**Background**
A sugar beet breeding station photographs and measures its trial plots by hand. Its own field engineering team wants a plant phenotyping gantry robot: a generator-powered carrier with a 4.5 m beam along the rows, and a carriage that takes a sensor head over the plants. It stops, scans, then steps to the next rows.

**Goals**
- Scan at least 3.4 m of row from one stop, at up to 0.5 m/s; travel at 0.6 m/s.
- Light and photograph two neighbouring rows, 450 to 500 mm apart, and carry 8 kg of further instruments.
- Correct the head across the rows by 80 mm either way.
- Set the lamp anywhere from 170 to 600 mm above the ground, and travel over plants 450 mm high.
- Keep the head's path within 15 mm of a straight line.

**Constraints**
- Plots are 4.8 m long. Wheels may run only in the alleys at their ends. One alley may lie 300 mm above or below the other.
- Damp soil, slopes of 10%, rain and dust. No mains in the field.
- 48 V drives, as on the station's other machines; 2 kW of supply.
- At most 700 kg. The carrier must part from the beam with hand tools and fit a trailer bed of 2.5 × 1.7 m.
- A stop button at each end. Wherever a powered lift closes on another part, 25 mm must stay free (ISO 13854).
- Three machines a year, from a small farm-machinery workshop. Its folding brake takes 1 m, and two people do the assembly.

## Design

**What the plot asks for**

The wheels must straddle 4.8 m of plants, and the head must scan 3.4 m of it. I expect about 23 kg of carriage, 17 kg of head and 8 kg of instruments, so 500 N moves along the beam. On a 10% slope in damp soil, a machine of 620 kg needs about 610 N for the slope and 730 N for rolling at 12%.

**A third driven wheel instead of a cantilever**

A cantilever would leave the far alley free. But beam, rail, rack and guide tube weigh about 120 kg, centred 2.8 m from the near wheel, and the loaded carriage can stand 4.7 m out. That is 3.3 + 2.4 = 5.7 kN m, against at most 2.3 kN m from a 340 kg carrier. It tips.

So the far end stands on its own driven wheel. The clear width between tyres is 5.4 m. With four wheels, a rigid frame would lift one off uneven ground, so the boom hangs on a 25 mm pin at its root. It swings 4° each way, which is about 395 mm at the outer wheel.

**Keeping the boom square**

With its motor idle and its brake open on level ground, the outer wheel carries about 200 kg and drags some 350 N: 235 N of rolling at 12%, and an allowance for the gearbox. Over 5.7 m that is 2 kN m of yaw. Pads on one 60 mm mast would react it over about 40 mm, with 50 kN. I put a second post 505 mm further in, and an arm from the root sleeve runs on it: 350 × 5,715 / 505 = 4 kN, or 2 MPa on a 40 × 50 mm bronze pad. With the beam raised, the post sees 4,000 × 515 / 16,800 = 123 MPa. It is S355, because the outer wheel's drive can load it to about 215 MPa.

**A beam from stock**

A 6063-T6 box of 140 × 80 × 10 has a second moment of 9.65 × 10⁶ mm⁴. Over 5.6 m it sags about 5.4 mm under the boom's own load and 2.7 mm under the carriage. An 80 × 80 × 10 box would pass 30 mm.

A bought 45 × 90 slotted profile serves as the rail. It is screwed on from inside the box, with the rack's bed between them. A 40 mm steel tube beside the beam carries the carriage's outer rollers and stops it rolling over.

**Driving the carriage**

A belt over 4.5 m would stretch and collect soil, so I use a module 2 rack. A 20-tooth pinion directly on it would put the 60 mm square servo 12 mm below the rail's top, where the box stands 7 mm above it. A 70-tooth idler lifts the servo clear and leaves the ratio alone.

The servo gives 1.27 × 10 × 0.9 / 0.02 = 570 N and 0.63 m/s. Slope, acceleration at 2 m/s² and drag need about 170 N. Ribs on the rail rollers follow the 10 mm slot, and eccentric bushes set mesh and play.

**Two ranges of height**

One long vertical slide at the head would hang into the leaves. I split the range. Both beam ends lift 400 mm on masts, by 48 V actuators with self-locking screws; each needs about 2 kN of its 4 kN. Two lugs hold each M12 pin, and a 0.5 mm shim fills the play between them, so that the pin's nut clamps the actuator's eye. From one side, a 5 kN peak would bend it to about 530 MPa, a margin of only 1.2 in class 8.8; between two it sees half of that, a margin of 2.4.

The head hangs on four 230 mm links in a parallelogram, which keeps it level. A handwheel and an 18 × 2 screw swing them from 19° to 75°, for 148 mm. With 25 kg on the links the nut sees about 1 kN, and the screw's 2.1° lead angle holds it.

**Across the rows**

Shifting 620 kg to centre a lamp makes no sense. A 30 mm square bar slides in acetal blocks, ±100 mm, pushed by a 450 N actuator. A second bar in a fork takes the twist, and I estimate 125 N of drag. The lamp is 960 mm long, so it reaches 230 mm past each row at 500 mm spacing.

**Wheels and steering**

Each driven wheel has a 48 V, 500 W gearmotor at 128:1: 180 N m and 0.71 m/s. Three give 1,860 N against the 1,340 N needed. Taper roller bearings carry the wheel, so the gearbox sees torque only. The front wheel steers ±45° on the same hub; turning it on the spot takes roughly 60 N m of 180.

**Power and cables**

A 2.5 kVA generator feeds a 2 kW charger, and a 48 V, 30 Ah battery covers the peaks. The cabinet has gaskets, a filter fan and an outlet filter. The boom's cables loop down to one plug at its root. Four leads go on through a 60 × 30 energy chain; those for the outer leg run inside the beam.

**Made three at a time**

Nothing made in the workshop is cast or moulded. The frame is sawn 80 × 80 × 4 tube with laser-cut plates, welded. Sheet is laser-cut and folded, no fold longer than 0.8 m. Carriage plates are milled from 6061 tooling plate, because they hold bearing pins and gears in line. Tubes take rivet nuts where the wall is too thin to tap. Motors, bearings, rack, rail, chain and electrics are bought.

**Assembly and service**

1. Weld and paint frame, root sleeve, brackets and leg.
2. Slide the generator in from the rear and screw on the stand behind it.
3. Fit hubs, wheels, deck and cabinet, then lower the root sleeve over both posts.
4. Slide carriage and head onto the rail, screw the rail to the beam, and fit the drive deck.
5. Bolt on the brackets, fit the outer leg, pin the boom, lay the energy chain and plug the boom in.

The pads are reset by bolts as they wear. The battery lifts out past the fan.

**Check against the brief**

- Scan length: met. 3,936 mm between buffers, 3,810 mm between limit switches.
- Speeds: met, 0.63 and 0.71 m/s.
- Two rows lit: met, 960 mm of lamp over 500 mm. Two rows photographed: to be tested. At the lowest setting the lens stands 155 mm up and would need a 116° view, so pictures may need a higher head. A 90° lens must stand at least 250 mm above the leaves to reach both row lines. Over plants of 450 mm it gets 702 − 450 = 252 mm at the beam's ends, but only about 244 mm in the middle, where the beam sags 8 mm. There it **misses** rows 500 mm apart by 6 mm each, so a wider lens, of at least 92°, must be fitted and tried too.
- 8 kg of instruments: met by calculation. They are counted in the 8 mm of sag and the 125 N of drag, against 15 mm and 450 N.
- Row correction: met, ±100 mm.
- Lamp height: met, 149 to 696 mm. Travel clearance: met, 549 mm, even with the links at their lowest.
- Straightness: met by calculation, about 8 mm of sag with the box alone counted.
- Plot width and alley heights: met, 5.4 m and about 395 mm. The carrier's wheels take up 1.5 m of their alley, so I must ask the station how wide it is.
- 10% slope: met on paper, to be tested on wet soil.
- Supply: met for 2 kW. Travel on the slope takes 1,340 × 0.71 / (0.88 × 0.8) = 1,350 W, and the 24 V side at most 240 W. 48 V drives: **missed at one**, as the cross actuator runs on 24 V from a converter. Will the station accept that, or must I find a 48 V one and lead 48 V out to the head?
- Rain and dust: to be tested. The cabinet is sealed and filtered, but gears and slides are open.
- Workshop: met for the folding brake. Two people need a hoist for the boom.
- Mass: not shown yet. I estimate 620 kg, but a sum of the pieces runs some 40 kg higher, close under the 700 kg. Cables and fuel must be counted in, and the first machine weighed.
- Trailer: met, 2.18 × 1.50 m. Hand tools part the carrier from the beam: one M10 bolt comes out, then the pin and the plug. With its pin pulled, the boom would drop at the root and roll over on its one wheel. So two bought trestles come with the machine, 0.7 m high, 1 m wide and rated at 500 kg each, with boards, straps and hardwood wedges; none of these is in the model yet. They go under the beam near its two ends. The lift stops 30 mm above them, and the wedges take up the rest by hand. I estimate the boom's weight 50 mm off the beam's middle and 0.8 m up, so, strapped down, it would have to lean by nearly 30° to fall.
- Stop buttons: met, one on each lift sleeve.
- 25 mm gap: met. Fully lowered, each beam bracket stands 35 mm above the tyre beneath it, and the root's keeps 28 mm when the boom swings to a lower alley. A back plate reaching 15 mm lower would leave only 16 mm there. Fully raised, each actuator's case stops 29 mm under the mast head, because its rod is 25 mm longer than the stroke needs; without that it would stop at 4 mm.

Weak spots:
- At its 360 N m peak against a blocked carrier, the outer wheel would put about 430 MPa into the yaw post with the beam raised, and no less into the mast. So the wheel drives are set to stop at 180 N m, which leaves about 215 MPa in the post and 235 MPa in the mast, against 355 MPa. Fatigue of the welds at their feet has still to be worked out. A drive that lost this setting could still bend them. That stays open: the limit must be locked and read back at every start, or both tubes made stronger.
- The servo's 1,400 N peak could slip the idler's bracket on its screws, so its drive is set to stop at 900 N.
- Gears and slides run open, so the plot is closed off while the robot works. Whoever turns the handwheel still stands beside them, so a stop button must be pressed first, and a label at the handwheel must say so, which the model still lacks. **Covers are missed**: pinion, idler and rollers need them in sheet, and I have yet to work out how they clear buffers, rack and cables and leave the eccentrics within reach. The model below has none, and they must be in it before release.

design.py (build123d, millimetres) builds the pieces and their assembly, and ends with product, the parts list, where each made piece names the folder of its shop programs. Its other words: bodies: what moves as one, the first standing still; joins: how the copies of a body hold; joints: a tree, each at 0 in the pose drawn; stops: copies that meet at the end of a range; loops: pins that close a linkage; couples: gears, screws, belts and cables; rolls: how it runs on the floor; cables: drawn only; order: each copy with the way it comes from, and how far; show: about six seconds of the product at work; along: threaded on before the wire is fixed; slings: cloth or cord fast to two bodies; carries: the load of its use; yearly: how many are made in a year; spec: the ratings, loads, sizes and flows of such a product; drives: what moves each axis; tools: tool points with their payload. Part 1 of 5:

FILE: design.py
"""Plant phenotyping gantry robot: a generator-powered carrier, a 4.5 m beam, a rack-driven carriage and a sensor head on parallel links.
x is the driving direction, y runs along the beam toward the carrier, z is up; the beam's root face is y = 0."""
from collections import defaultdict, namedtuple
from contextlib import contextmanager
from math import acos, atan, atan2, cos, degrees, hypot, pi, radians, sin, tan

from build123d import *


X, Y, Z = Vector(1, 0, 0), Vector(0, 1, 0), Vector(0, 0, 1)
CUT = Mode.SUBTRACT
ON = (Align.CENTER, Align.CENTER, Align.MIN)
BOTH = (1, -1)

# ISO metric screws: pitch, clearance hole, and the heads' (diameter or flats, height, key)
PITCH = {3: 0.5, 4: 0.7, 5: 0.8, 6: 1, 8: 1.25, 10: 1.5, 12: 1.75}
CLEAR = {3: 3.4, 4: 4.5, 5: 5.5, 6: 6.6, 8: 9, 10: 11, 12: 13.5}
CAP = {3: (5.5, 3, 2.5), 4: (7, 4, 3), 5: (8.5, 5, 4), 6: (10, 6, 5), 8: (13, 8, 6), 10: (16, 10, 8)}
BUTTON = {4: (7.6, 2.2, 2.5), 5: (9.5, 2.75, 3), 6: (10.5, 3.3, 4), 8: (14, 4.4, 5)}
HEXAGON = {5: (8, 3.5), 6: (10, 4), 8: (13, 5.3), 10: (16, 6.4), 12: (18, 7.5)}
SINK = 2.24  # an ISO 10642 head's diameter over its thread's
RIVET_NUT = {4: (6, 10, 5), 5: (7, 12, 6), 6: (9, 15, 7), 8: (11, 17, 7)}  # long-grip flush rivet nuts as set: diameter, length, and where their thread begins
SEAL_T, SEAL_GAP = 5, 3.5  # gaskets of closed-cell EPDM foam, free and squeezed
FINGER = 25  # ISO 13854: the least gap where a lift closes on the frame
DRILL_POINT = 118
EDGE, LEAD_IN = 0.5, 0.3  # chamfers on turned edges, and on the mouths of reamed holes
TIGHT = 0.01  # what a shaft's bearing seat is over size; a steel housing is twice that under size, an acetal one eight times

Holes = namedtuple("Holes", "kind d depth spots along blind pitch")
Tube = namedtuple("Tube", "w h wall r")
Fold = namedtuple("Fold", "path t r width")  # path: the middle of the sheet, in x and z; the width runs along y


def plain(d, depth, spots, along=-Z, blind=False):
    return Holes("plain", d, depth, spots, along, blind, None)


def clear(m, depth, spots, along=-Z):
    return Holes("plain", CLEAR[m], depth, spots, along, False, None)


def sunk(m, depth, spots, along=-Z):
    return Holes("sunk", m, depth, spots, along, False, None)


def reamed(d, depth, spots, along=-Z, blind=False):
    return Holes("ream", d, depth, spots, along, blind, None)


def tapped(m, depth, spots, along=-Z, blind=False, pitch=None):
    return Holes("tap", m, depth, spots, along, blind, pitch or PITCH[m])


def for_rivet_nut(m, depth, spots, along=-Z):
    return plain(RIVET_NUT[m][0], depth, spots, along)


def level(points, z):
    return [(a, b, z) for a, b in points]


def grid(across, along):
    return [(a, b) for a in across for b in along]


def polar(r, angle):
    return r * cos(radians(angle)), r * sin(radians(angle))


def bolt_circle(d, count=4, start=45):
    return [polar(d / 2, start + k * 360 / count) for k in range(count)]


# ---------------------------------------------------------------- carrier frame
FRAME = Tube(80, 80, 4, 8)
LIGHT = Tube(40, 40, 4, 8)
FRAME_Z, FRAME_TOP, FRAME_LOW = 645, 685, 605
FRAME_X0, FRAME_X1 = -515, 900
RAIL_L = FRAME_X1 - FRAME_X0
MID_Y, RAIL_GAP = 1200, 1000  # the carrier's centre line, and its rails centre to centre
NEAR_Y, FAR_Y = MID_Y - RAIL_GAP / 2, MID_Y + RAIL_GAP / 2
CROSS_L = RAIL_GAP - FRAME.w
AXLE_X, TYRE_R, TYRE_W, RIM_R = -90, 290, 136, 152
CROSS_X = (-475, AXLE_X, 540, 860)
DECK_SCREW_X, BATTERY_SCREW_X = (160, 850), (365, 795)
RAIL_HOLES = [for_rivet_nut(6, FRAME.wall, [(-FRAME.w / 2, 0, x - FRAME_X0) for x in DECK_SCREW_X + BATTERY_SCREW_X], X)]
STEER_X, NOSE_X0, NOSE_X1, NOSE_GAP, NOSE_REACH = 1150, 500, 1180, 200, 125
NOSE_L, NOSE_Z = NOSE_X1 - NOSE_X0, FRAME_TOP + LIGHT.h
POST_AT, POST_L = (1245, MID_Y + 90), 700
GUARD_D, GUARD_WALL, GUARD_R = 30, 2, 75
GUARD_X, GUARD_TOP_X, GUARD_END_X, GUARD_LOW_Z = -675, -240, -180, 290
GUARD_H = FRAME_TOP + GUARD_D / 2 - GUARD_LOW_Z
GUARD_TIE_X, GUARD_W = (-560, -375), 690
STAND, STAND_Y, STAND_X0, STAND_X1 = Tube(50, 25, 3, 6), 850, -790, -50
# The stand's lower wall is screwed down through holes in its top; with the stand off, the generator set slides out to the rear
STAND_HOLES = [plain(15, STAND.wall, [(0, STAND.h / 2, x - STAND_X0) for x in CROSS_X[:2]], -Y),
               clear(8, STAND.wall, [(0, STAND.wall - STAND.h / 2, x - STAND_X0) for x in CROSS_X[:2]], -Y)]
CROSS_HOLES = [for_rivet_nut(6, FRAME.wall, [(0, -FRAME.h / 2, 60)], Y),  # weld vent; one takes the frame's earth bolt
               for_rivet_nut(8, FRAME.wall, [(0, FRAME.h / 2, STAND_Y - NEAR_Y - FRAME.w / 2)], -Y)]
STAND_LEG_X, STAND_LEG_D, STAND_LEG_WALL, STAND_LEG_L = -700, 34, 3, 445
ENGINE_AT, CRANK_H, MOUNT_H = (-400, 745, 300), 106, 25  # the engine's front at its base, under the crankshaft
MOUNT_SPOTS, FILLER_AT = grid((-60, 60), (140, 520)), (80, 195)  # the filler cap has open sky above it
TRAY = Fold([(-190, -30), (-190, 0), (190, 0), (190, -30)], 3, 3, GUARD_W)

# ---------------------------------------------------------------- hubs: z is 0 on the plate's outer face and points to the wheel
PLATE_T, WHEEL_PLATE_R, GUSSET_T, GUSSET_X, GUSSET_L = 12, 100, 8, 86, 345
PLATE_Y = NEAR_Y - FRAME.w / 2
GUARD_Y = PLATE_Y + PLATE_T + GUARD_W / 2
TRAY_HOLES = [clear(8, TRAY.t, [(x, ENGINE_AT[1] + y - GUARD_Y, -TRAY.t / 2) for x, y in MOUNT_SPOTS], Z)]
HUB_BOLTS, WHEEL_BOLTS = bolt_circle(116), bolt_circle(100)
HUB_FACE, HUB_FLANGE_T, HUB_FLANGE_D, HUB_D, HUB_SEAT, WHEEL_PILOT = 130, 14, 140, 80, 62, 60
TAPER_W, CONE_W, CUP_W = 17.25, 16, 14  # ISO 355 bearing 30206: T, B and C
TAPER_Z, END_PLAY = (5, 76), 0.1  # they stand back to back; the spacer between the cones sets their play
SEAL_D, SEAL_W, HUB_END, SHAFT_NUT = 40, 7, 105, (44, 10.5)  # the nut locks itself, and a slotted socket of 48 turns it in the housing's bore
HOUSING_OUT = [(HUB_D - 0.1, -11, 0), (HUB_FLANGE_D, 0, HUB_FLANGE_T), (HUB_D, HUB_FLANGE_T, HUB_END)]
CUP_GAP, CONE_GAP = (TAPER_Z[0] + TAPER_W + END_PLAY, TAPER_Z[1]), (TAPER_Z[0] + CONE_W, TAPER_Z[1] + TAPER_W - CONE_W)
HOUSING_IN = [(HUB_SEAT - 2 * TIGHT, -11, CUP_GAP[0]), (54, *CUP_GAP), (HUB_SEAT - 2 * TIGHT, CUP_GAP[1], HUB_END)]
HUB_SPACER_OUT, HUB_SPACER_IN = [(38, *CONE_GAP)], [(30.2, *CONE_GAP)]
HOUSING_HOLES = [tapped(10, HUB_FLANGE_T, level(HUB_BOLTS, 0), Z)]
STUB_D, JOURNAL_D, AXLE_THREAD = 25, 30, (1.5, -7, 7)  # pitch, from, to
AXLE_OUT = [(STUB_D - 0.02, -60, AXLE_THREAD[1]), (JOURNAL_D + TIGHT, AXLE_THREAD[1], TAPER_Z[1] + TAPER_W), (SEAL_D, TAPER_Z[1] + TAPER_W, HUB_FACE - HUB_FLANGE_T),
            (130, HUB_FACE - HUB_FLANGE_T, HUB_FACE), (WHEEL_PILOT - 0.1, HUB_FACE, HUB_FACE + 8)]
AXLE_HOLES = [tapped(12, HUB_FLANGE_T, level(WHEEL_BOLTS, HUB_FACE))]
AXLE_KEY, AXLE_KEY_Z, AXLE_KEY_DEPTH = (8, 7, 45), -35, 4  # DIN 6885 width, height, length
HUB_SEAT_HOLES = [plain(HUB_D + 0.4, PLATE_T, [(0, 0, PLATE_T)]), clear(10, PLATE_T, level(HUB_BOLTS, PLATE_T))]
BEACON_HOLE_D = 16
NOSE_PLATE_HOLES = [*HUB_SEAT_HOLES, plain(BEACON_HOLE_D, PLATE_T, [(POST_AT[0] - STEER_X, MID_Y - POST_AT[1], PLATE_T)])]
GEARBOX_FLANGE_T, GEARBOX_END, MOTOR_END, MOTOR_SOCKET = 12, -150, -340, (0, 55, -312)
DISC_T, WHEEL_CENTRE, LUGS = 5, 10, 16
STUB_L = 2 * WHEEL_PLATE_R

# ---------------------------------------------------------------- steered wheel
CASTOR_R, CASTOR_W, CASTOR_RIM_R, CASTOR_HUB = 235, 130, 102, 90
CROWN_X0, CROWN_X1, CROWN_T, FORK_GAP, FORK_T, FORK_BAND, FORK_R = -255, 70, 10, 168, 8, 85, 40
FORK_H = NOSE_Z - HUB_FACE - CROWN_T - CASTOR_R
CROWN_HOLES = [plain(WHEEL_PILOT + 0.4, CROWN_T, [(0, 0, CROWN_T)]), clear(12, CROWN_T, level(WHEEL_BOLTS, CROWN_T))]
FORK_HOLES = [clear(12, FORK_T, [(0, 0, FORK_T)])]
B6205, B6001 = (25, 33.6, 52, 15), (12, 17.1, 28, 8)  # bore, between the rings, outside, width
CASTOR_SHOULDER = CASTOR_HUB / 2 - B6205[3]
CASTOR_AXLE_OUT = [(B6205[0] + TIGHT, -FORK_GAP / 2, -CASTOR_SHOULDER), (30, -CASTOR_SHOULDER, CASTOR_SHOULDER), (B6205[0] + TIGHT, CASTOR_SHOULDER, FORK_GAP / 2)]
CASTOR_AXLE_HOLES = [tapped(12, 26, [(0, 0, s * FORK_GAP / 2)], -s * Z, True) for s in BOTH]
CASTOR_SPACER_OUT, CASTOR_SPACER_IN = [(32, 0, (FORK_GAP - CASTOR_HUB) / 2)], [(25.2, 0, (FORK_GAP - CASTOR_HUB) / 2)]

# ---------------------------------------------------------------- deck, battery box and cabinet
BEARER, BEARER_X0, BEARER_Y = Tube(40, 80, 3, 6), 180, 1190  # carries the deck behind the cabinet
DECK_X0, DECK_T = 110, 4
DECK_Z = FRAME_TOP + BEARER.h + DECK_T
DECK_HALF = (RAIL_GAP + FRAME.w + DECK_T) / 2
DECK = Fold([(-DECK_HALF, -160), (-DECK_HALF, -DECK_T / 2), (DECK_HALF, -DECK_T / 2), (DECK_HALF, -160)], DECK_T, 5, FRAME_X1 - DECK_X0)
DECK_X = (DECK_X0 + FRAME_X1) / 2
CAB_X, CAB_Y, CAB_W, CAB_D, CAB_H = 565, 660, 640, 500, 700  # centre, front
CAB_POST, CAB_SLOT, CAB_CORE, CAB_THREAD_L = 40, (8, 4.5, 20, 7, 12.25), 6.8, 24  # catalogue profile 40 x 40, slot 8
POST_X, POST_Y = (CAB_W - CAB_POST) / 2, (CAB_POST / 2, CAB_D - CAB_POST / 2)
POST_SPOTS = grid((-POST_X, POST_X), POST_Y)
POST_LEVELS, MOUNTING_LEVELS, WALL_H = (40, 350, 660), (140, 610), CAB_H - 2 * SEAL_GAP
FLOOR_HOLE, WALL_HOLE, ENTRY_D, ENTRY_THREAD_L, ENTRY_NUT_H = (-170, 170), (150, 190), 50, 12, 6
FLOOR_EARTH, WALL_EARTH, SKIRT_EARTH, ROOF_EARTH = (240, 90), (100, 380), (215, 684), (170, 120)  # earth studs
BEARER_SCREW_X = [CAB_X + s * POST_X for s in BOTH]
BEARER_HOLES = [for_rivet_nut(6, BEARER.wall, [(0, BEARER.h / 2, x - BEARER_X0) for x in BEARER_SCREW_X], -Y)]
BATTERY_X, BATTERY_Z, BATTERY_LEAD_X, BATTERY_LEAD_Z = 580, 530, 395, 708
DECK_HOLES = [*(clear(6, DECK_T, [(s * (DECK_HALF + DECK_T / 2), DECK_X - x, FRAME_Z - DECK_Z) for x in DECK_SCREW_X], -s * X) for s in BOTH),
              clear(6, DECK_T, [(-DECK_HALF - DECK_T / 2, DECK_X - x, FRAME_Z - DECK_Z) for x in BATTERY_SCREW_X], X),
              plain(20, DECK_T, [(-DECK_HALF - DECK_T / 2, DECK_X - BATTERY_LEAD_X, BATTERY_LEAD_Z - DECK_Z)], X),
              clear(8, DECK_T, [(CAB_Y + y - MID_Y, DECK_X - CAB_X - x, -DECK_T) for x, y in POST_SPOTS], Z),
              plain(ENTRY_D + 0.4, DECK_T, [(CAB_Y + FLOOR_HOLE[1] - MID_Y, DECK_X - CAB_X - FLOOR_HOLE[0], 0)]),
              clear(6, DECK_T, [(BEARER_Y - MID_Y, DECK_X - x, 0) for x in BEARER_SCREW_X]),
              clear(6, DECK_T, [(CAB_Y + FLOOR_EARTH[1] - MID_Y, DECK_X - CAB_X - FLOOR_EARTH[0], -DECK_T)], Z)]
BOX_D, BOX_H, BOX_T, BOX_L = 190, 200, 2, 470
BOX_HALF = (BOX_D - BOX_T) / 2
BATTERY_BOX = Fold([(-BOX_HALF, BOX_H - 3), (-BOX_HALF, BOX_T / 2), (BOX_HALF, BOX_T / 2), (BOX_HALF, 132)], BOX_T, 2, BOX_L)
BATTERY, BATTERY_OUT, BATTERY_POLES, LID_SCREWS, LID_DROP = (150, 420, 150), 7, [(-30, 160), (-30, 120)], (-180, 180), 14  # it stands out far enough to lift past the fan
BATTERY_FEET, DRAINS = [(0, -150), (0, 150)], [(70, -220), (70, 220)]
BATTERY_BOX_HOLES = [clear(6, BOX_T, [(BOX_D / 2 - BOX_T, BATTERY_X - x, FRAME_Z - BATTERY_Z) for x in BATTERY_SCREW_X], X),
                     clear(6, BOX_T, [(x - BATTERY_OUT, y, 0) for x, y in BATTERY_FEET], Z),
                     for_rivet_nut(4, BOX_T, [(-BOX_D / 2, y, BOX_H - LID_DROP) for y in LID_SCREWS], X),
                     plain(8, BOX_T, level(DRAINS, 0), Z)]
LID_LIP_X, LID_LIP_H, LID_SEAL_W = BOX_D / 2 - SEAL_GAP - BOX_T / 2, 24, 15  # the lid's upturned back seals against the deck
BATTERY_LID = Fold([(-(BOX_D + BOX_T) / 2, -24), (-(BOX_D + BOX_T) / 2, BOX_T / 2), (LID_LIP_X, BOX_T / 2), (LID_LIP_X, LID_LIP_H)], BOX_T, 2, BOX_L)
BATTERY_LID_HOLES = [clear(4, BOX_T, [(-BOX_D / 2 - BOX_T, y, -LID_DROP) for y in LID_SCREWS], X)]
SKIN_T, PANEL_T = 2, 3
ISOLATOR, ISOLATORS, ISOLATOR_PITCH = (80, 120, 60), {"Isolator": (130, 600), "Battery switch": (230, 600)}, 90  # on the rear side wall
SHELL_HALF, INNER_HALF = (CAB_W + SKIN_T) / 2, (CAB_W - PANEL_T) / 2 - CAB_POST
FAN, FAN_PITCH, FAN_AT, OUTLET_Z = 120, 105, (200, 80), 560
FAN_SPOTS = grid((-FAN_PITCH / 2, FAN_PITCH / 2), (-FAN_PITCH / 2, FAN_PITCH / 2))
SHELL = Fold([(-SHELL_HALF, 0), (-SHELL_HALF, -CAB_D - SKIN_T / 2), (SHELL_HALF, -CAB_D - SKIN_T / 2), (SHELL_HALF, 0)], SKIN_T, 2, WALL_H)
SHELL_HOLES = [*(clear(5, SKIN_T, [(s * (CAB_W / 2 + SKIN_T), z - CAB_H / 2, -y) for y, z in grid(POST_Y, POST_LEVELS)], -s * X) for s in BOTH),
               plain(ENTRY_D + 0.4, SKIN_T, [(-CAB_W / 2 - SKIN_T, WALL_HOLE[1] - CAB_H / 2, -WALL_HOLE[0])], X),
               clear(5, SKIN_T, [(-CAB_W / 2, z + s * ISOLATOR_PITCH / 2 - CAB_H / 2, -y) for y, z in ISOLATORS.values() for s in BOTH], -X),
               plain(40, SKIN_T, [(-CAB_W / 2, z - CAB_H / 2, -y) for y, z in ISOLATORS.values()], -X),
               clear(6, SKIN_T, [(CAB_W / 2 + SKIN_T, WALL_EARTH[1] - CAB_H / 2, -WALL_EARTH[0])], -X),
               for_rivet_nut(4, SKIN_T, [(x, OUTLET_Z + z - CAB_H / 2, -CAB_D - SKIN_T) for x, z in FAN_SPOTS], Z),
               plain(FAN - 10, SKIN_T, [(0, OUTLET_Z - CAB_H / 2, -CAB_D - SKIN_T)], Z)]
ROOF = Fold([(-28, -22), (-28, SKIN_T / 2), (CAB_D + 10, SKIN_T / 2), (CAB_D + 10, -22)], SKIN_T, 2, CAB_W + 20)
ROOF_HOLES = [clear(8, SKIN_T, [(y, x, SKIN_T) for x, y in POST_SPOTS]), clear(6, SKIN_T, [(ROOF_EARTH[1], -ROOF_EARTH[0], SKIN_T)])]
WALL_SEAL_OUT, WALL_SEAL_IN = 5, 12  # how far the gaskets on deck and roof reach to either side of the posts' outer faces
# The door shuts on the posts, and squeezes a gasket onto the skirt, which runs up to the roof behind it
WINDOW_T, DOOR_W, DOOR_Z0, DOOR_Z1, DOOR_RIM, DOOR_HEAD, DOOR_SWING = 4, 626, 188, 675, 24, 75, 100
DOOR_FACE, DOORWAY_W, DOORWAY_Z, DOOR_SEAL_W = WINDOW_T + PANEL_T, 516, (226, 640), 14
HINGE_X, HINGE_Z, HINGE, HINGE_LEAF, HINGE_PITCH = (-185, 155), DOOR_Z0 - 2, (60, 46), 5, (36, 28)
HINGE_SPOTS = [x + s * HINGE_PITCH[0] / 2 for x in HINGE_X for s in BOTH]
LATCH_SPOTS, LATCH_D, LATCH_NUT_H = [(s * 190, DOORWAY_Z[1] - 20) for s in BOTH], 22, 4
LATCH_GRIP = DOOR_FACE + SEAL_GAP + PANEL_T
STRIP, STRIP_AT = (400, 8), [(-65, 80), (-65, 105)]  # two black strips across the skirt
SKIRT = Fold([(-INNER_HALF, -CAB_POST), (-INNER_HALF, -SEAL_GAP - PANEL_T / 2), (INNER_HALF, -SEAL_GAP - PANEL_T / 2), (INNER_HALF, -CAB_POST)], PANEL_T, 3, WALL_H)
SKIRT_HOLES = [*(clear(5, PANEL_T, [(s * (INNER_HALF - PANEL_T / 2), z - CAB_H / 2, -POST_Y[0]) for z in POST_LEVELS], s * X) for s in BOTH),
               clear(5, PANEL_T, [(x, HINGE_Z - HINGE_PITCH[1] / 2 - CAB_H / 2, -SEAL_GAP - PANEL_T) for x in HINGE_SPOTS], Z),
               for_rivet_nut(4, PANEL_T, [(FAN_AT[0] + x, FAN_AT[1] + z - CAB_H / 2, -SEAL_GAP) for x, z in FAN_SPOTS]),
               plain(FAN - 10, PANEL_T, [(FAN_AT[0], FAN_AT[1] - CAB_H / 2, -SEAL_GAP)]),
               clear(6, PANEL_T, [(SKIRT_EARTH[0], SKIRT_EARTH[1] - CAB_H / 2, -SEAL_GAP)])]
DOOR_HINGE_SPOTS = [(x, HINGE_Z + HINGE_PITCH[1] / 2) for x in HINGE_SPOTS]
DOOR_HOLES = [clear(5, PANEL_T, level(DOOR_HINGE_SPOTS, 0), Z), plain(LATCH_D + 0.4, PANEL_T, level(LATCH_SPOTS, PANEL_T))]
WINDOW_HOLES = [plain(11, WINDOW_T, level(DOOR_HINGE_SPOTS, WINDOW_T)), plain(LATCH_D + 0.4, WINDOW_T, level(LATCH_SPOTS, WINDOW_T))]
BOARD_Y, BOARD_H, BOARD_Z = 300, 600, 360
UNITS = {"Wheel drive": ((110, 190, 200), [(-200, 255), (-70, 255)]), "Computer": ((210, 150, 190), [(140, 245)]),
         "Servo drive": ((60, 160, 150), [(-225, 462)]), "Lift drive": ((70, 140, 110), [(-140, 470)]),
         "Charger": ((200, 110, 90), [(30, 460)]), "Converter": ((80, 125, 110), [(205, 460)])}
UNIT_EAR, UNIT_EAR_T, DIN_Z, DIN_L, DIN_SCREWS = 14, 3, 600, 500, (-240, 240)
MODULES = {"Line breaker": (36, [-212]), "Residual breaker": (54, [-165]), "Contactor": (45, [-113, -66]), "Precharge relay": (18, [-32]), "Branch fuses": (72, [15]),
           "Safety relay": (23, [64]), "Network switch": (30, [92]), "Terminal strip": (120, [170])}
MOUNTING = Fold([(-INNER_HALF, 4 - CAB_D), (-INNER_HALF, -BOARD_Y - PANEL_T / 2), (INNER_HALF, -BOARD_Y - PANEL_T / 2), (INNER_HALF, 4 - CAB_D)], PANEL_T, 3, BOARD_H)
MOUNTING_HOLES = [*(clear(5, PANEL_T, [(s * (INNER_HALF - PANEL_T / 2), z - BOARD_Z, -POST_Y[1]) for z in MOUNTING_LEVELS], s * X) for s in BOTH),
                  for_rivet_nut(5, PANEL_T, [(x, z - BOARD_Z + s * (size[1] + UNIT_EAR) / 2, -BOARD_Y) for size, spots in UNITS.values() for x, z in spots for s in BOTH]),
                  for_rivet_nut(5, PANEL_T, [(x, DIN_Z - BOARD_Z, -BOARD_Y) for x in DIN_SCREWS])]

# ---------------------------------------------------------------- lifts and beam brackets
MAST, MAST_Y, MAST_L, LIFT = Tube(60, 60, 5, 10), 695, 1205, 400
MAST_FOOT = (160, FRAME.w, 10)  # spreads the mast's moment onto the walls of the tube under it
MAST_Z = FRAME_TOP + MAST_FOOT[2]
SLEEVE, SLEEVE_Z, SLEEVE_L = Tube(80, 80, 5, 10), 724, 500  # fully down, it leaves a finger's room over the foot
# Bronze pads slide on the masts' bare, greased faces. Two locked bolts set each pad, and take up the tubes' tolerance and the wear
PAD, PAD_PLAY, PAD_BOLTS, PAD_BOLT_L, DIMPLE, PAD_WINDOW = (40, 50, 3), 0.05, (-12, 12), 20, (8.2, 1.5), (60, 30)
PAD_FACES, PAD_LEVELS = (X, Y, -X, -Y), (27, SLEEVE_L - 27)
STOP_BOX, STOP_BOX_Z, STOP_BOX_PITCH, STOP_SOCKET_X, SOCKET_L = (70, 250, 45), 1010, 220, 18, 12
# An arm from the root sleeve runs on a second post, and holds the boom square: 350 N at the outer wheel make 4 kN there
YAW_Y, YAW_Z, YAW_POST_L, YAW_SLEEVE_L = MID_Y, 810, 600, 120
YAW_ARM_L = YAW_Y - MAST_Y - SLEEVE.w


def pad_holes(faces, levels):
    return [tapped(8, SLEEVE.wall, [tuple(out * SLEEVE.w / 2 + Z.cross(out) * b + Z * z) for z in levels for b in PAD_BOLTS], -out) for out in faces]


SLEEVE_HOLES = [*pad_holes(PAD_FACES, PAD_LEVELS), tapped(5, SLEEVE.wall, [(-SLEEVE.w / 2, 0, STOP_BOX_Z - SLEEVE_Z + s * STOP_BOX_PITCH / 2) for s in BOTH], X)]
YAW_SLEEVE_HOLES = pad_holes(PAD_FACES[::2], [YAW_SLEEVE_L / 2])
LUG_T, LUG_R, LUG_PLAY, LIFT_X, LIFT_Y, LIFT_PIN_Z, LIFT_PINS = 10, 20, 0.5, 85, 20, 815, 1045  # the actuator's axis from the mast's; fully up, its case keeps a finger's room under the mast head
HEAD_BOLTS, LIFT_EYE = (-70, 14), MAST.w - 2 * LIFT_Y
LIFT_LUG_Y = MAST_Y + LIFT_Y - LIFT_EYE / 2 - LUG_PLAY - LUG_T  # a second lug holds each pin's other end
LUG_BLOCK = (15, 2 * LUG_R, MAST_Y + MAST.w / 2 - LIFT_LUG_Y)  # carries that lug on the mast's head
MAST_SPACER_L = MAST.h - 2 * MAST.wall - 0.2
MAST_SPACER_OUT, MAST_SPACER_IN = [(18, 0, MAST_SPACER_L)], [(CLEAR[10], 0, MAST_SPACER_L)]
MAST_HOLES = [clear(10, MAST.h, [(0, MAST.h / 2, LIFT_PIN_Z + LIFT_PINS - MAST_Z + z) for z in HEAD_BOLTS], -Y)]
LUG_HOLES = [plain(12.2, LUG_T, [(LIFT_X, 0, LUG_T)])]
MAST_HEAD_HOLES = [*LUG_HOLES, clear(10, LUG_T, [(0, z, LUG_T) for z in HEAD_BOLTS])]
FLANGE_T, END_T, BACK_T, CHEEK_T, SLOPE_T = 20, 12, 12, 8, 5
BRACKET_X0, BRACKET_X1, BRACKET_WIDE_X, BRACKET_LOW, BRACKET_TOP, END_LOW, END_TOP = -92, 85, -190, 615, 785, 570, 790  # low enough for the end bolts, and a finger's room over the tyres
BRACKET_Y, BACK_Y = FLANGE_T + END_T, 540
BRACKET_L, BACK_FACE = BACK_Y - BRACKET_Y, BACK_Y + BACK_T
SLOPE_Z0, SLOPE_Z1 = 636, 772  # the sloping plate's underside at its two ends
SLOPE = degrees(atan2(SLOPE_Z1 - SLOPE_Z0, BRACKET_L))
SLOPE_L = round(hypot(SLOPE_Z1 - SLOPE_Z0, BRACKET_L) - 1.5, 1)
BUFFER_AT, BUFFER_D, BUFFER_L, HARNESS_AT, HARNESS_D = (35, 770), 40, 60, (35, 690), 34  # a buffer gives 20 before metal meets
BOOM_PLUG_AT, BOOM_SOCKET, BOOM_HOOD, BOOM_SOCKET_SPOTS = (330, 700), (144, 57, 56), (120, 43, 70), grid((-79, 79), (-18, 18))  # the boom unplugs here
HIGH_CHEEK_HOLES = [tapped(5, CHEEK_T, [(BOOM_PLUG_AT[0] + y, BOOM_PLUG_AT[1] + z, CHEEK_T) for y, z in BOOM_SOCKET_SPOTS])]
SLEEVE_CHEEK_T, SLEEVE_CHEEK_TOP, TOE, TOE_R = 10, 875, (40, 80), 8
BOOM_Y, BOOM_Z, BOOM_PIN_D, BOOM_LUG_T, BOOM_LUG_X, BOOM_PLAY = 597, 695, 25, 20, (-186, 60), 1
BOOM_TILT = degrees(atan2(TOE[1] - TOE_R, TOE[0] - TOE_R) - acos((BOOM_Y - BACK_FACE - TOE_R) / hypot(TOE[0] - TOE_R, TOE[1] - TOE_R)))
BOOM_BUSH, PIVOT_TUBE_D, PIVOT_TUBE_WALL = (BOOM_PIN_D, 32, 32, 39, 3.5), 50, 10  # ISO 2795 bush: bore, outside, length, flange; the pair is reamed in line once it is in
PIVOT_TUBE_X = BOOM_LUG_X[0] + BOOM_LUG_T + BOOM_PLAY + BOOM_BUSH[4]
PIVOT_TUBE_L = BOOM_LUG_X[1] - BOOM_PLAY - BOOM_BUSH[4] - PIVOT_TUBE_X
PIVOT_TUBE_OUT = [(PIVOT_TUBE_D, 0, PIVOT_TUBE_L)]
PIVOT_TUBE_IN = [(BOOM_BUSH[1], 0, 30), (PIVOT_TUBE_D - 2 * PIVOT_TUBE_WALL, 30, PIVOT_TUBE_L - 30), (BOOM_BUSH[1], PIVOT_TUBE_L - 30, PIVOT_TUBE_L)]
BOOM_PIN_OUT, BOOM_WASHER_T = [(BOOM_PIN_D - 0.04, BOOM_LUG_X[0] - 0.2, BOOM_LUG_X[1] + BOOM_LUG_T + 0.2)], 3
BOOM_PIN_HOLES = [tapped(10, 26, [(0, 0, BOOM_PIN_OUT[0][2])], -Z, True), tapped(10, 26, [(0, 0, BOOM_PIN_OUT[0][1])], Z, True)]
BOOM_LUG_HOLES = [reamed(BOOM_PIN_D, BOOM_LUG_T, [(BOOM_Y, BOOM_Z, BOOM_LUG_T)])]

# ---------------------------------------------------------------- beam: its section in x, and in height over the rail's underside
BEAM_L, BEAM_Z = 4500, 645
RAIL_X0, RAIL_W, RAIL_H = -70, 45, 90
RAIL_X1, RAIL_X, RAIL_TOP = RAIL_X0 + RAIL_W, RAIL_X0 + RAIL_W / 2, BEAM_Z + RAIL_H
RACK_W, RACK_TEETH, MODULE = 20, 640, 2
RACK_L, RACK_X = RACK_TEETH * pi * MODULE, RAIL_X1 + RACK_W / 2
BED, GIRDER, GIRDER_TOP = (25, RAIL_H - RACK_W), Tube(80, 140, 10, 3), 97  # stock flat and box
GIRDER_X0, GIRDER_Z = RAIL_X1 + BED[0], GIRDER_TOP - GIRDER.h / 2
GIRDER_X1, BED_X = GIRDER_X0 + GIRDER.w, RAIL_X1 + BED[0] / 2
RAIL_SHORT, BED_SHORT = 1, 10  # at each end; the bed leaves room for the flange's weld
BED_L = BEAM_L - 2 * BED_SHORT
SLOT = (10, 5, 20, 8, 12.5)  # 10 mm T-slot: mouth, lip, width, depth of its wall, depth of its floor
SIDE_SLOTS, ANGLE_SCREW_Z = (22.5, 67.5), 5
END_BOLTS = [(x, BEAM_Z + z) for x, z in grid((-25, 56), (-53, 78))]
CARRIAGE_Y, GEAR_V, GEAR_TEETH, PINION_TEETH, PINION_ANGLE = -2460, -100, 70, 20, 60
RACK_Y = CARRIAGE_Y + GEAR_V + 355 * pi * MODULE  # the rack starts in a gap, a whole number of teeth from the wheel
RACK_SCREWS = [60 + 260 * k for k in range(16)]
ANGLE, ANGLE_L, ANGLE_TOP, ANGLE_Y, NUT_PITCH = (140, 60, 8), 60, 673, [-200 - 840 * k for k in range(6)], 32
RAIL_NUTS, ACCESS_D = [260 + 510 * k for k in range(9)], 15  # screws from inside the box clamp bed and rail to it
RAIL_SCREWS = [y + s * NUT_PITCH / 2 for y in RAIL_NUTS for s in BOTH]
BEAM_HOLES = [clear(8, GIRDER.wall, [(GIRDER.wall - GIRDER.w / 2, SIDE_SLOTS[0] - GIRDER_Z, y) for y in RAIL_SCREWS], -X),
              plain(ACCESS_D, GIRDER.wall, [(GIRDER.w / 2, SIDE_SLOTS[0] - GIRDER_Z, y) for y in RAIL_SCREWS], -X),
              tapped(8, GIRDER.wall, [(GIRDER.w / 2, ANGLE_SCREW_Z - GIRDER_Z, s * NUT_PITCH / 2 - y) for y in ANGLE_Y for s in BOTH], -X)]
BED_HOLES = [clear(6, BED[1], [(RACK_X - BED_X, -BED[1] / 2, round(z - RACK_Y, 1) - BED_SHORT) for z in RACK_SCREWS], Y),
             clear(8, BED[0], [(BED[0] / 2, SIDE_SLOTS[0] - BED[1] / 2, y - BED_SHORT) for y in RAIL_SCREWS], -X)]
FLANGE_HOLES = [tapped(12, FLANGE_T, level(END_BOLTS, FLANGE_T)), tapped(8, FLANGE_T, [(*BUFFER_AT, FLANGE_T)]), plain(HARNESS_D + 6, FLANGE_T, [(*HARNESS_AT, FLANGE_T)])]
END_PLATE_HOLES = [clear(12, END_T, level(END_BOLTS, END_T)), plain(HARNESS_D, END_T, [(*HARNESS_AT, END_T)])]
TROUGH, TROUGH_X, TROUGH_Y0, TROUGH_Y1, TROUGH_SCREW_X = (80, 25, 3), 126, -60, -4830, 94
GUIDE_D, GUIDE_WALL, GUIDE_X, GUIDE_Z, GUIDE_Y, SPIGOT_L = 40, 4, 190, 718, (-20, -3700, -4480), 80
GUIDE_POST_H = GUIDE_Z - GUIDE_D / 2 - ANGLE_TOP
GUIDE_POST_OUT, GUIDE_POST_IN = [(20, 0, GUIDE_POST_H)], [(CLEAR[8], 0, GUIDE_POST_H)]
SPIGOT_OUT = [(GUIDE_D - 2 * GUIDE_WALL - 0.2, -SPIGOT_L / 2, -3), (GUIDE_D - 2, -3, 3), (GUIDE_D - 2 * GUIDE_WALL - 0.2, 3, SPIGOT_L / 2)]
LONG_GUIDE_L, SHORT_GUIDE_L = GUIDE_Y[0] - GUIDE_Y[1] - 3, GUIDE_Y[1] - GUIDE_Y[2] - 3
SPIGOT_SCREW = 20  # from each tube's end; the heads lie flush under the rollers
SPIGOT_HOLES = [tapped(6, 14, [(0, SPIGOT_OUT[0][0] / 2, s * (SPIGOT_OUT[1][2] + SPIGOT_SCREW)) for s in BOTH], -Y, True)]
LONG_GUIDE_HOLES = [for_rivet_nut(8, GUIDE_WALL + 2, [(0, -GUIDE_D / 2, GUIDE_Y[0] - y) for y in ANGLE_Y[:-1]], Y),
                    sunk(6, GUIDE_WALL + 2, [(0, GUIDE_D / 2, LONG_GUIDE_L - SPIGOT_SCREW)], -Y)]
SHORT_GUIDE_HOLES = [for_rivet_nut(8, GUIDE_WALL + 2, [(0, -GUIDE_D / 2, GUIDE_Y[1] - 3 - ANGLE_Y[-1])], Y), sunk(6, GUIDE_WALL + 2, [(0, GUIDE_D / 2, SPIGOT_SCREW)], -Y)]
ANGLE_HOLES = [clear(8, ANGLE[2], [(ANGLE[2], ANGLE_TOP - BEAM_Z - ANGLE_SCREW_Z, s * NUT_PITCH / 2) for s in BOTH], -X),
               tapped(5, ANGLE[2], [(TROUGH_SCREW_X - GIRDER_X1, 0, 0)], Y), clear(8, ANGLE[2], [(GUIDE_X - GIRDER_X1, ANGLE[2], 0)], -Y)]
CHAIN_X, CHAIN_W, CHAIN_H, CHAIN_R, CHAIN_PITCH, CHAIN_BAND, CHAIN_FLOOR = 130, 60, 30, 125, 46, 5, 3
CHAIN_FIXED_Y, CHAIN_BEND_Y, CHAIN_MOVING_Y, CHAIN_SCREWS = -2800, -3920, -2600, (-14, 14)
CHAIN_LOW_Z, CHAIN_MOVING_Z = ANGLE_TOP + TROUGH[2] + CHAIN_H / 2, 863
CHAIN_LEADS, CHAIN_CLAMP = [(112, 10), (124, 8), (136, 8), (148, 7)], 30  # x and diameter of the four leads in it; where they are clamped
CHAIN_TONGUE = 12  # each end bracket's screws stand this far beyond the last link
CHAIN_PIVOT_Y = CHAIN_MOVING_Y - CHAIN_CLAMP - 4  # the moving bracket pivots, by 4 to 20 degrees over the stroke, so that no link bends backward
TROUGH_HOLES = [clear(5, TROUGH[2], [(TROUGH_SCREW_X - TROUGH_X, TROUGH[2], TROUGH_Y0 - y) for y in ANGLE_Y], -Y),
                clear(5, TROUGH[2], [(CHAIN_X + x - TROUGH_X, TROUGH[2], TROUGH_Y0 - CHAIN_FIXED_Y - CHAIN_TONGUE) for x in CHAIN_SCREWS], -Y)]
# Each limit switch has a slot of its own; it meets its flag 63 before the buffer, and stays on it. Home is read off the inner flag
FLAG, FLAG_SCREWS, FLAGS = (20, 160, 5), (-60, 60), [(-360, SIDE_SLOTS[1]), (-4330, SIDE_SLOTS[0])]
FLAG_HOLES = [sunk(6, FLAG[2], [(0, y, FLAG[2]) for y in FLAG_SCREWS])]

# ---------------------------------------------------------------- carriage: v along the beam from its centre, w up from the rail's top
CHEEK, ROLLER_D, ROLLER_W, RIB_D, RIB_W, ROLLER_REACH = 12, 54, 30, 62, 9.7, 30.5
SIDE_X = RAIL_X - ROLLER_REACH - CHEEK  # the side plate's outer face
TOP_ROLLERS, LOW_ROLLERS, ECCENTRIC = [(s * 225, ROLLER_D / 2) for s in BOTH], [(s * 130, -RAIL_H - ROLLER_D / 2) for s in BOTH], 1
OUTRIGGER_ROLLERS = [(v, GUIDE_Z + GUIDE_D / 2 - RAIL_TOP + ROLLER_D / 2) for v, w in TOP_ROLLERS]
SEAT_Z, RING_FLOAT = ROLLER_W / 2 - B6001[3], 0.2  # one seat is deeper, so that the screw clamps the inner rings only
GEAR_IN, ROLLER_IN = ([(seat, -ROLLER_W / 2, -SEAT_Z), (24, -SEAT_Z, SEAT_Z - RING_FLOAT), (seat, SEAT_Z - RING_FLOAT, ROLLER_W / 2)] for seat in (B6001[2] - 2 * TIGHT, B6001[2] - 8 * TIGHT))
ROLLER_OUT = [(ROLLER_D, -ROLLER_W / 2, -RIB_W / 2), (RIB_D, -RIB_W / 2, RIB_W / 2), (ROLLER_D, RIB_W / 2, ROLLER_W / 2)]
PLAIN_ROLLER_OUT = [(ROLLER_D, -ROLLER_W / 2, ROLLER_W / 2)]
PIN_OUT = [(11.98, -ROLLER_REACH - 10, -ROLLER_REACH), (24, -ROLLER_REACH, -18), (16, -18, -ROLLER_W / 2), (B6001[0] + TIGHT, -ROLLER_W / 2, ROLLER_W / 2 - 0.3)]
PIN_HOLES = [tapped(8, 16, [(0, 0, PIN_OUT[0][1])], Z, True), tapped(6, 13, [(0, 0, PIN_OUT[-1][2])], -Z, True)]
RACE_SPACER_OUT, RACE_SPACER_IN = [(16, -SEAT_Z, SEAT_Z)], [(12.2, -SEAT_Z, SEAT_Z)]
ECCENTRIC_D, ECCENTRIC_AF, ECCENTRIC_HEAD = 18, 24, 5  # the upper two set the mesh with the rack, the lower two take up the play
ECCENTRIC_OUT = [(ECCENTRIC_D - 0.03, 0.5 - CHEEK, 0)]
ECCENTRIC_HOLES = [reamed(12, CHEEK - 0.5 + ECCENTRIC_HEAD, [(ECCENTRIC, 0, ECCENTRIC_HEAD)])]
WASHER_T, HEAVY_WASHER_T = 2, 4
TOP_W, TOP_T, TOP_HALF, EAR_HALF, EAR_X = 33, 15, 188, 222, (-24, 164)
TOP_X0, TOP_X1, DECK_W = SIDE_X + CHEEK, GUIDE_X + ROLLER_REACH, TOP_W + TOP_T
TOP_SCREWS, OUTRIGGER_SCREWS = (-165, -95, -20, 175), (-150, -50, 50, 150)
GEAR_W, GEAR_FACE, BACKLASH = GEAR_TEETH * MODULE / 2 - MODULE, 18, 0.2
GEAR_SLOT = (38, 152)
GEAR_OUT = [(44, -ROLLER_W / 2, -GEAR_FACE / 2), (MODULE * (GEAR_TEETH + 2), -GEAR_FACE / 2, GEAR_FACE / 2), (44, GEAR_FACE / 2, ROLLER_W / 2)]
PINION_V, PINION_W = (a + b for a, b in zip((GEAR_V, GEAR_W), polar(MODULE * (GEAR_TEETH + PINION_TEETH) / 2, PINION_ANGLE)))
PINION_OUT, PINION_IN = [(MODULE * (PINION_TEETH + 2), -GEAR_FACE / 2, GEAR_FACE / 2)], [(14, -GEAR_FACE / 2, GEAR_FACE / 2)]
SMALL_KEY, HUB_KEYWAY, SHAFT_KEYWAY = 5, 2.3, 3  # DIN 6885: 5 x 5 keys, and their depths in hub and shaft
GEAR_BRACKET_X, MOTOR_PLATE_X, BACK_V = RACK_X - ROLLER_REACH - CHEEK, 4, 28
GEAR_BRACKET_FEET, MOTOR_PLATE_FEET, BACK_PLATE_FEET, BACK_PLATE_TIES = (-140, -60), (-75, 5), (-40, 45), (80, 140)
GEARBOX_BOLTS, GEARBOX_PILOT = bolt_circle(52), 40
SERVO_X, SERVO_SQUARE, SERVO_LENGTHS = MOTOR_PLATE_X + CHEEK, 60, (75, 170, 220)  # ends of gearbox, stator and encoder cover
SERVO_PLUG_V, SERVO_PLUG_W, SERVO_PLUG_ENDS = (-15, 15), 54, (112, 146, 208)
CHAIN_SHELF_X, SHELF_T, SHELF_FEET = 114, 3, [(-30, 28), (30, 28)]
SHELF_H = CHAIN_MOVING_Z - CHAIN_H / 2 - RAIL_TOP - DECK_W
SHELF = Fold([(45, SHELF_T / 2), (SHELF_T / 2, SHELF_T / 2), (SHELF_T / 2, SHELF_H - SHELF_T / 2), (105, SHELF_H - SHELF_T / 2)], SHELF_T, 3, 100)
SHELF_HOLES = [for_rivet_nut(5, SHELF_T, [(v, x, 0) for x, v in SHELF_FEET], Z),
               for_rivet_nut(5, SHELF_T, [(CHAIN_MOVING_Y + CHAIN_TONGUE - CARRIAGE_Y + EAR_HALF, CHAIN_SHELF_X - CHAIN_X - x, SHELF_H) for x in CHAIN_SCREWS])]
TOP_PLATE_HOLES = [clear(6, TOP_T, [(GEAR_BRACKET_X + CHEEK / 2, v, TOP_T) for v in GEAR_BRACKET_FEET] + [(MOTOR_PLATE_X + CHEEK / 2, v, TOP_T) for v in MOTOR_PLATE_FEET]
                         + [(x, BACK_V + CHEEK / 2, TOP_T) for x in BACK_PLATE_FEET]),
                   clear(5, TOP_T, [(CHAIN_SHELF_X + x, v - EAR_HALF, TOP_T) for x, v in SHELF_FEET]),
                   tapped(6, 16, [(TOP_X0, v, TOP_T / 2) for v in TOP_SCREWS], X, True), tapped(6, 16, [(TOP_X1, v, TOP_T / 2) for v in OUTRIGGER_SCREWS], -X, True)]
GEAR_BRACKET_HOLES = [reamed(12, CHEEK, [(GEAR_V, GEAR_W, CHEEK)]), plain(16, CHEEK, [(-68, 112, CHEEK)]),
                      tapped(6, 13, [(v, DECK_W, CHEEK / 2) for v in GEAR_BRACKET_FEET], Y, True)]
MOTOR_PLATE_HOLES = [reamed(GEARBOX_PILOT, CHEEK, [(PINION_V, PINION_W, CHEEK)]), clear(5, CHEEK, [(PINION_V + v, PINION_W + w, CHEEK) for v, w in GEARBOX_BOLTS]),
                     plain(22, CHEEK, [(GEAR_V, GEAR_W, CHEEK)]), tapped(6, 13, [(v, DECK_W, CHEEK / 2) for v in MOTOR_PLATE_FEET], Y, True),
                     tapped(6, 16, [(BACK_V, w, CHEEK / 2) for w in BACK_PLATE_TIES], -X, True)]
BACK_PLATE_HOLES = [clear(6, CHEEK, [(MOTOR_PLATE_X + CHEEK / 2, w, CHEEK) for w in BACK_PLATE_TIES]), tapped(6, 13, [(x, DECK_W, CHEEK / 2) for x in BACK_PLATE_FEET], Y, True)]
OUTRIGGER_HOLES = [reamed(12, CHEEK, level(OUTRIGGER_ROLLERS, CHEEK)), clear(6, CHEEK, [(v, TOP_W + TOP_T / 2, CHEEK) for v in OUTRIGGER_SCREWS])]
SENSORS = [(-95, SIDE_SLOTS[1] - RAIL_H), (-95, SIDE_SLOTS[0] - RAIL_H), (-30, SIDE_SLOTS[1] - RAIL_H)]  # inner limit, outer limit, home
SENSOR_PLATE_T, SENSOR_PLATE_AT, SENSOR_PLATE, SENSOR_L = 6, (-75, -40), (140, 100), 45
SENSOR_BOLTS = grid((-133, -17), (-2, -78))
SENSOR_PLATE_HOLES = [tapped(12, SENSOR_PLATE_T, level(SENSORS, SENSOR_PLATE_T), pitch=1), clear(6, SENSOR_PLATE_T, level(SENSOR_BOLTS, SENSOR_PLATE_T))]
TILT_AT, TILT, TILT_PITCH = (110, -55), (80, 50, 28), 64
CASE_AT, CASE, CASE_ROOM, CASE_CORNERS, CASE_FLOOR, LID_T = (85, 30), (150, 82, 38), (134, 70), (6, 7), 9, 3
CASE_SEAL_T, CASE_SEAL_GAP, VENT_X = 2, 1.4, 50  # the lid's foam gasket, free and squeezed, and a breather underneath
PCB, PCB_T, PCB_POST, PCB_SPOTS = (116, 54), 1.6, 6, grid((-54, 54), (-23, 23))
PLUG_ROW, SENSOR_JACKS = 20, (-14, -4, 6, 17)  # where the plugs stand on the board
CASE_FEET, LID_SPOTS, GLAND_X, GLAND_Z = [(-30, 0), (30, 0)], grid((-70, 70), (-33, 33)), (-25, 25), 26
CASE_HOLES = [tapped(4, 10, level(LID_SPOTS, CASE[2]), blind=True), tapped(3, 5, level(PCB_SPOTS, CASE_FLOOR), blind=True), clear(5, CASE_FLOOR, level(CASE_FEET, CASE_FLOOR)),
              tapped(16, (CASE[1] - CASE_ROOM[1]) / 2, [(x, CASE[1] / 2, GLAND_Z) for x in GLAND_X], -Y, pitch=1.5),
              tapped(16, (CASE[0] - CASE_ROOM[0]) / 2, [(CASE[0] / 2, 0, GLAND_Z)], -X, pitch=1.5),
              tapped(12, (CASE[1] - CASE_ROOM[1]) / 2, [(VENT_X, -CASE[1] / 2, GLAND_Z)], Y, pitch=1.5)]
LID_HOLES = [clear(4, LID_T, level(LID_SPOTS, LID_T))]

# ---------------------------------------------------------------- parallel links and height screw
HEAD_X, PIVOT_W, PIVOT_V, LINK_L, LINK_ANGLE, LINK_MID = 30, -175, (10, 210), 230, 35, 47  # the links' slope as drawn, and at mid travel
HANGER_HALF = HEAD_X - SIDE_X  # over the outer faces of both hanger plates
SHAFT_D, LINK_T, LINK_R, BUSH_D, BUSH_COLLAR, LINK_PLAY = 16, 10, 16, 20, 2, 0.5
SHAFT_HALF, KEYWAY_L = HANGER_HALF + BUSH_COLLAR + LINK_PLAY + LINK_T, LINK_T + 2 * LINK_PLAY
# Under each red lever a cup bears on the link, clear of the shaft's end: one turn takes up the play and clamps both links on their bushes. They are drawn slack
CUP_OUT, CUP_IN, CUP_RECESS = [(30, 0, 6)], [(CLEAR[6], 0, 6)], (SHAFT_D + 1, 2)
SPACER_D, SPACER_WALL, SPACER_L = 25, 4, 2 * (HANGER_HALF - CHEEK)  # takes the clamp's force between the hanger plates
LINK_TURN = 90 + LINK_MID  # from the keyway to the link's far eye
LEVER_R, NUT, NUT_TRAVEL, ROD_D, ROD_X = 45, (50, 28, 30), 24, 8, 19
SCREW_D, LEAD, SCREW_END_D, SCREW_BUSH_D, HANDWHEEL_BORE = 18, 2, 15, 17, 12  # its lead angle of 2.1 degrees locks it even when shaken
LEVER_X, LEVER_END, LEVER_W = NUT[0] / 2 + 1 + LINK_T / 2, 58, 24
NUT_OFFSET = LEVER_R * tan(radians(LINK_ANGLE - LINK_MID))
THRUST, SCREW_COLLAR = (28, 9, 3), 1  # thrust ball bearing 51102: outside, height, its housing washer; and the flange of the bush under it
YOKE_T, YOKE_GAP = 20, 2 * (NUT_TRAVEL + NUT[2] / 2 + 1 + THRUST[1] + SCREW_COLLAR)
THRUST_Z = YOKE_GAP / 2 - SCREW_COLLAR
YOKE_SCREWS = grid([PIVOT_V[0] + s * (YOKE_GAP + YOKE_T) / 2 for s in BOTH], [PIVOT_W + s * 10 for s in BOTH])
YOKE_HALF, HANDWHEEL_V, HANDWHEEL_D = HANGER_HALF - CHEEK, -268, 90
YOKE_HOLES = [reamed(SCREW_BUSH_D, YOKE_T, [(0, -LEVER_R, YOKE_T)]), reamed(ROD_D, 10, [(s * ROD_X, -LEVER_R, YOKE_T) for s in BOTH], blind=True),
              *(tapped(8, 20, [(s * YOKE_HALF, w, YOKE_T / 2) for w in (-10, 10)], -s * X, True) for s in BOTH)]
ROD_L = YOKE_GAP + 20
SHAFT_OUT = [(SHAFT_D - 0.05, -SHAFT_HALF, SHAFT_HALF)]
SHAFT_HOLES = [tapped(6, 16, [(0, 0, s * SHAFT_HALF)], -s * Z, True) for s in BOTH]

LEVER_PIN_D, LEVER_SLOT_R = 5, LEVER_R - 5  # the pin's hole runs on into the slot, so that it can be punched clear of the shaft
LEVER_PIN_HOLES = [plain(LEVER_PIN_D, SHAFT_D, [(SHAFT_D / 2, 0, s * LEVER_X) for s in BOTH], -X)]
LINK_HOLES = [reamed(SHAFT_D, LINK_T, [(0, 0, LINK_T), (*polar(LINK_L, LINK_TURN), LINK_T)])]
LEVER_HOLES = [reamed(SHAFT_D, LINK_T, [(0, 0, LINK_T)]), plain(LEVER_PIN_D, LINK_R + LEVER_SLOT_R + 2, [(LINK_R, 0, LINK_T / 2)], -X)]
PIVOT_SPOTS = [(v, PIVOT_W) for v in PIVOT_V]
HANGER_HOLES = [reamed(BUSH_D, CHEEK, level(PIVOT_SPOTS, CHEEK)), sunk(8, CHEEK, level(YOKE_SCREWS, CHEEK))]
# The side plate is drawn as seen from outside, so v runs along -x
SIDE_PLATE_HOLES = [h._replace(spots=[(-v, w, CHEEK) for v, w, *rest in h.spots]) for h in (
    *HANGER_HOLES, reamed(ECCENTRIC_D, CHEEK, [(v - ECCENTRIC, w) for v, w in TOP_ROLLERS + LOW_ROLLERS]),
    clear(6, CHEEK, [(v, TOP_W + TOP_T / 2) for v in TOP_SCREWS]), clear(12, CHEEK, SENSORS), tapped(6, CHEEK, SENSOR_BOLTS),
    tapped(5, CHEEK, [(CASE_AT[0] + v, CASE_AT[1] + w) for v, w in CASE_FEET] + [(TILT_AT[0] + s * TILT_PITCH / 2, TILT_AT[1]) for s in BOTH]))]

# ---------------------------------------------------------------- head: y and z from the front links' lower pivot
HEAD_Y = CARRIAGE_Y + PIVOT_V[0] - LINK_L * cos(radians(LINK_ANGLE))
HEAD_Z = RAIL_TOP + PIVOT_W - LINK_L * sin(radians(LINK_ANGLE))
HEAD_PIVOTS = [(0, 0), (PIVOT_V[1] - PIVOT_V[0], 0)]
CROSS_TUBE, CROSS_HALF, CROSS_AT = Tube(60, 60, 4, 0), 225, (170, -118)
STRUT_D, STRUT_WALL, STRUT_L, STRUT_PROUD = 28, 5, 2 * HANGER_HALF, 4  # two faced tubes, welded through the plates, give the head its width between the links
STRUT_HOLES = [reamed(BUSH_D, CHEEK, [(0, 0, 0)], Z, True), reamed(BUSH_D, CHEEK, [(0, 0, STRUT_L)], -Z, True)]
HEAD_PLATE_HOLES = [plain(STRUT_D + 0.4, CHEEK, level(HEAD_PIVOTS, CHEEK))]
BLOCK, BLOCK_L, BLOCK_SPIGOT_L, BLOCK_SCREW_Z, SLIDE, SLIDE_PLAY, SHIFT = 76, 40, 48, 38, 30, 0.4, 100
BLOCK_SPIGOT, BLOCK_CORNERS, BAR_CORNER = CROSS_TUBE.w - 2 * CROSS_TUBE.wall - 0.3, (5, 3), 2
SPLITTER, SPLITTER_X, SPLITTER_SCREWS, SPLITTER_PORTS = (96, 44, 16), -173, (10, 40), (-38, -14)  # the cable splitter behind the tube
CROSS_TUBE_HOLES = [clear(5, CROSS_TUBE.wall, [(-CROSS_TUBE.w / 2, 0, CROSS_HALF + s * (CROSS_HALF - BLOCK_SCREW_Z)) for s in BOTH], X),
                    tapped(4, CROSS_TUBE.wall, [(CROSS_TUBE.w / 2, 0, CROSS_HALF + SPLITTER_X + x) for x in SPLITTER_SCREWS], -X)]
BLOCK_HOLES = [*(tapped(5, (BLOCK_SPIGOT - SLIDE - SLIDE_PLAY) / 2, [(s * BLOCK_SPIGOT / 2, 0, BLOCK_SCREW_Z)], -s * X) for s in BOTH),
               tapped(8, (BLOCK - SLIDE - SLIDE_PLAY) / 2, [(0, BLOCK / 2, -BLOCK_L / 2)], -Y)]
BOSS_OUT, BOSS_IN = [(34, 0, 6)], [(CLEAR[5], 0, 6)]
SLIDE_HALF, ARM_W, ARM_H, ARM_BACK, ARM_TIP_H = 570, 30, 20, 135, 12
ARM_X, STRAP_SCREWS = CROSS_HALF + BLOCK_L + SHIFT + ARM_W / 2, (-7, 7)
ARM_SCREWS, ARM_DOWELS, DOWEL_D, DOWEL_L = [(-7, -7), (7, 7)], [(-7, 7), (7, -7)], 6, 30  # the dowels take the actuator's moment
SLIDE_HOLES = [tapped(6, 18, [(y, SLIDE / 2, SLIDE_HALF + s * ARM_X + x) for s in BOTH for x, y in ARM_SCREWS], -Y, True),
               reamed(DOWEL_D, DOWEL_L - ARM_H + 1, [(y, SLIDE / 2, SLIDE_HALF + s * ARM_X + x) for s in BOTH for x, y in ARM_DOWELS], -Y, True),
               tapped(6, 14, [(0, 0, 0)], Z, True), tapped(6, 14, [(0, 0, 2 * SLIDE_HALF)], -Z, True)]
SLIDE_END, SLIDE_END_HOLES = (36, 44, 4), [clear(6, 4, [(0, 0, 4)])]
PUSHER_Y, PUSHER_PINS, EYE_T, PUSHER_LUG_T = 70, 440, 16, 8  # the cross actuator: behind the slide, pin to pin as drawn
PUSHER_LUG_HOLES = [tapped(8, PUSHER_LUG_T, [(0, PUSHER_Y - CROSS_TUBE.w / 2, PUSHER_LUG_T)])]
# A second bar under both arms runs in a fork, and takes the load's twist off the slide
STAY, STAY_Y, STAY_L, STAY_X, STAY_BLOCK_T, STAY_BLOCK_Y, STAY_BLOCK_LOW, STAY_LUG_T = 25, 120, 2 * ARM_X + ARM_W, 60, 30, (86, 136), -22, 8
STAY_Z, STAY_SCREWS = (SLIDE - STAY) / 2, [(x, STAY_BLOCK_Y[0] + 7.5) for x in STRAP_SCREWS]
STAY_HOLES = [tapped(6, 18, [(0, STAY / 2, STAY_L / 2 + s * ARM_X + x) for s in BOTH for x in STRAP_SCREWS], -Y, True)]
STAY_BLOCK_HOLES = [clear(5, CROSS_TUBE.h / 2 - STAY_BLOCK_LOW, [(y, STAY_BLOCK_LOW, STAY_BLOCK_T / 2 + x) for x, y in STAY_SCREWS], Y)]
STAY_LUG_HOLES = [tapped(5, STAY_LUG_T, level(STAY_SCREWS, STAY_LUG_T))]
BAR, BAR_L, BAR_Y, BAR_TOP = Tube(45, 45, 3, 8), 1100, -182, -20  # place from the slide's axis
BAR_Z, BAR_STUDS, STUD_GAP = BAR_TOP - BAR.h / 2, (-430, -240, -35, 65), 11  # four M6 bolts on its top take the instruments
LAMP, LAMP_SCREWS, LAMP_LEAD_X = (20, 960, 6), (-470, 470), -300  # under the bar
CAMERA, CAMERA_Z, CAMERA_SCREWS, CAMERA_PLATE_T, CAMERA_FEET = (44, 60, 44), 1, [(-12, 12), (12, 12)], 6, (-32, 32)  # right behind the bar, 50 from the lamp
CAMERA_PLATE_HOLES = [clear(4, CAMERA_PLATE_T, [(x, CAMERA_Z + z, 0) for x, z in CAMERA_SCREWS], Z), clear(5, CAMERA_PLATE_T, [(x, BAR_Z, CAMERA_PLATE_T) for x in CAMERA_FEET])]
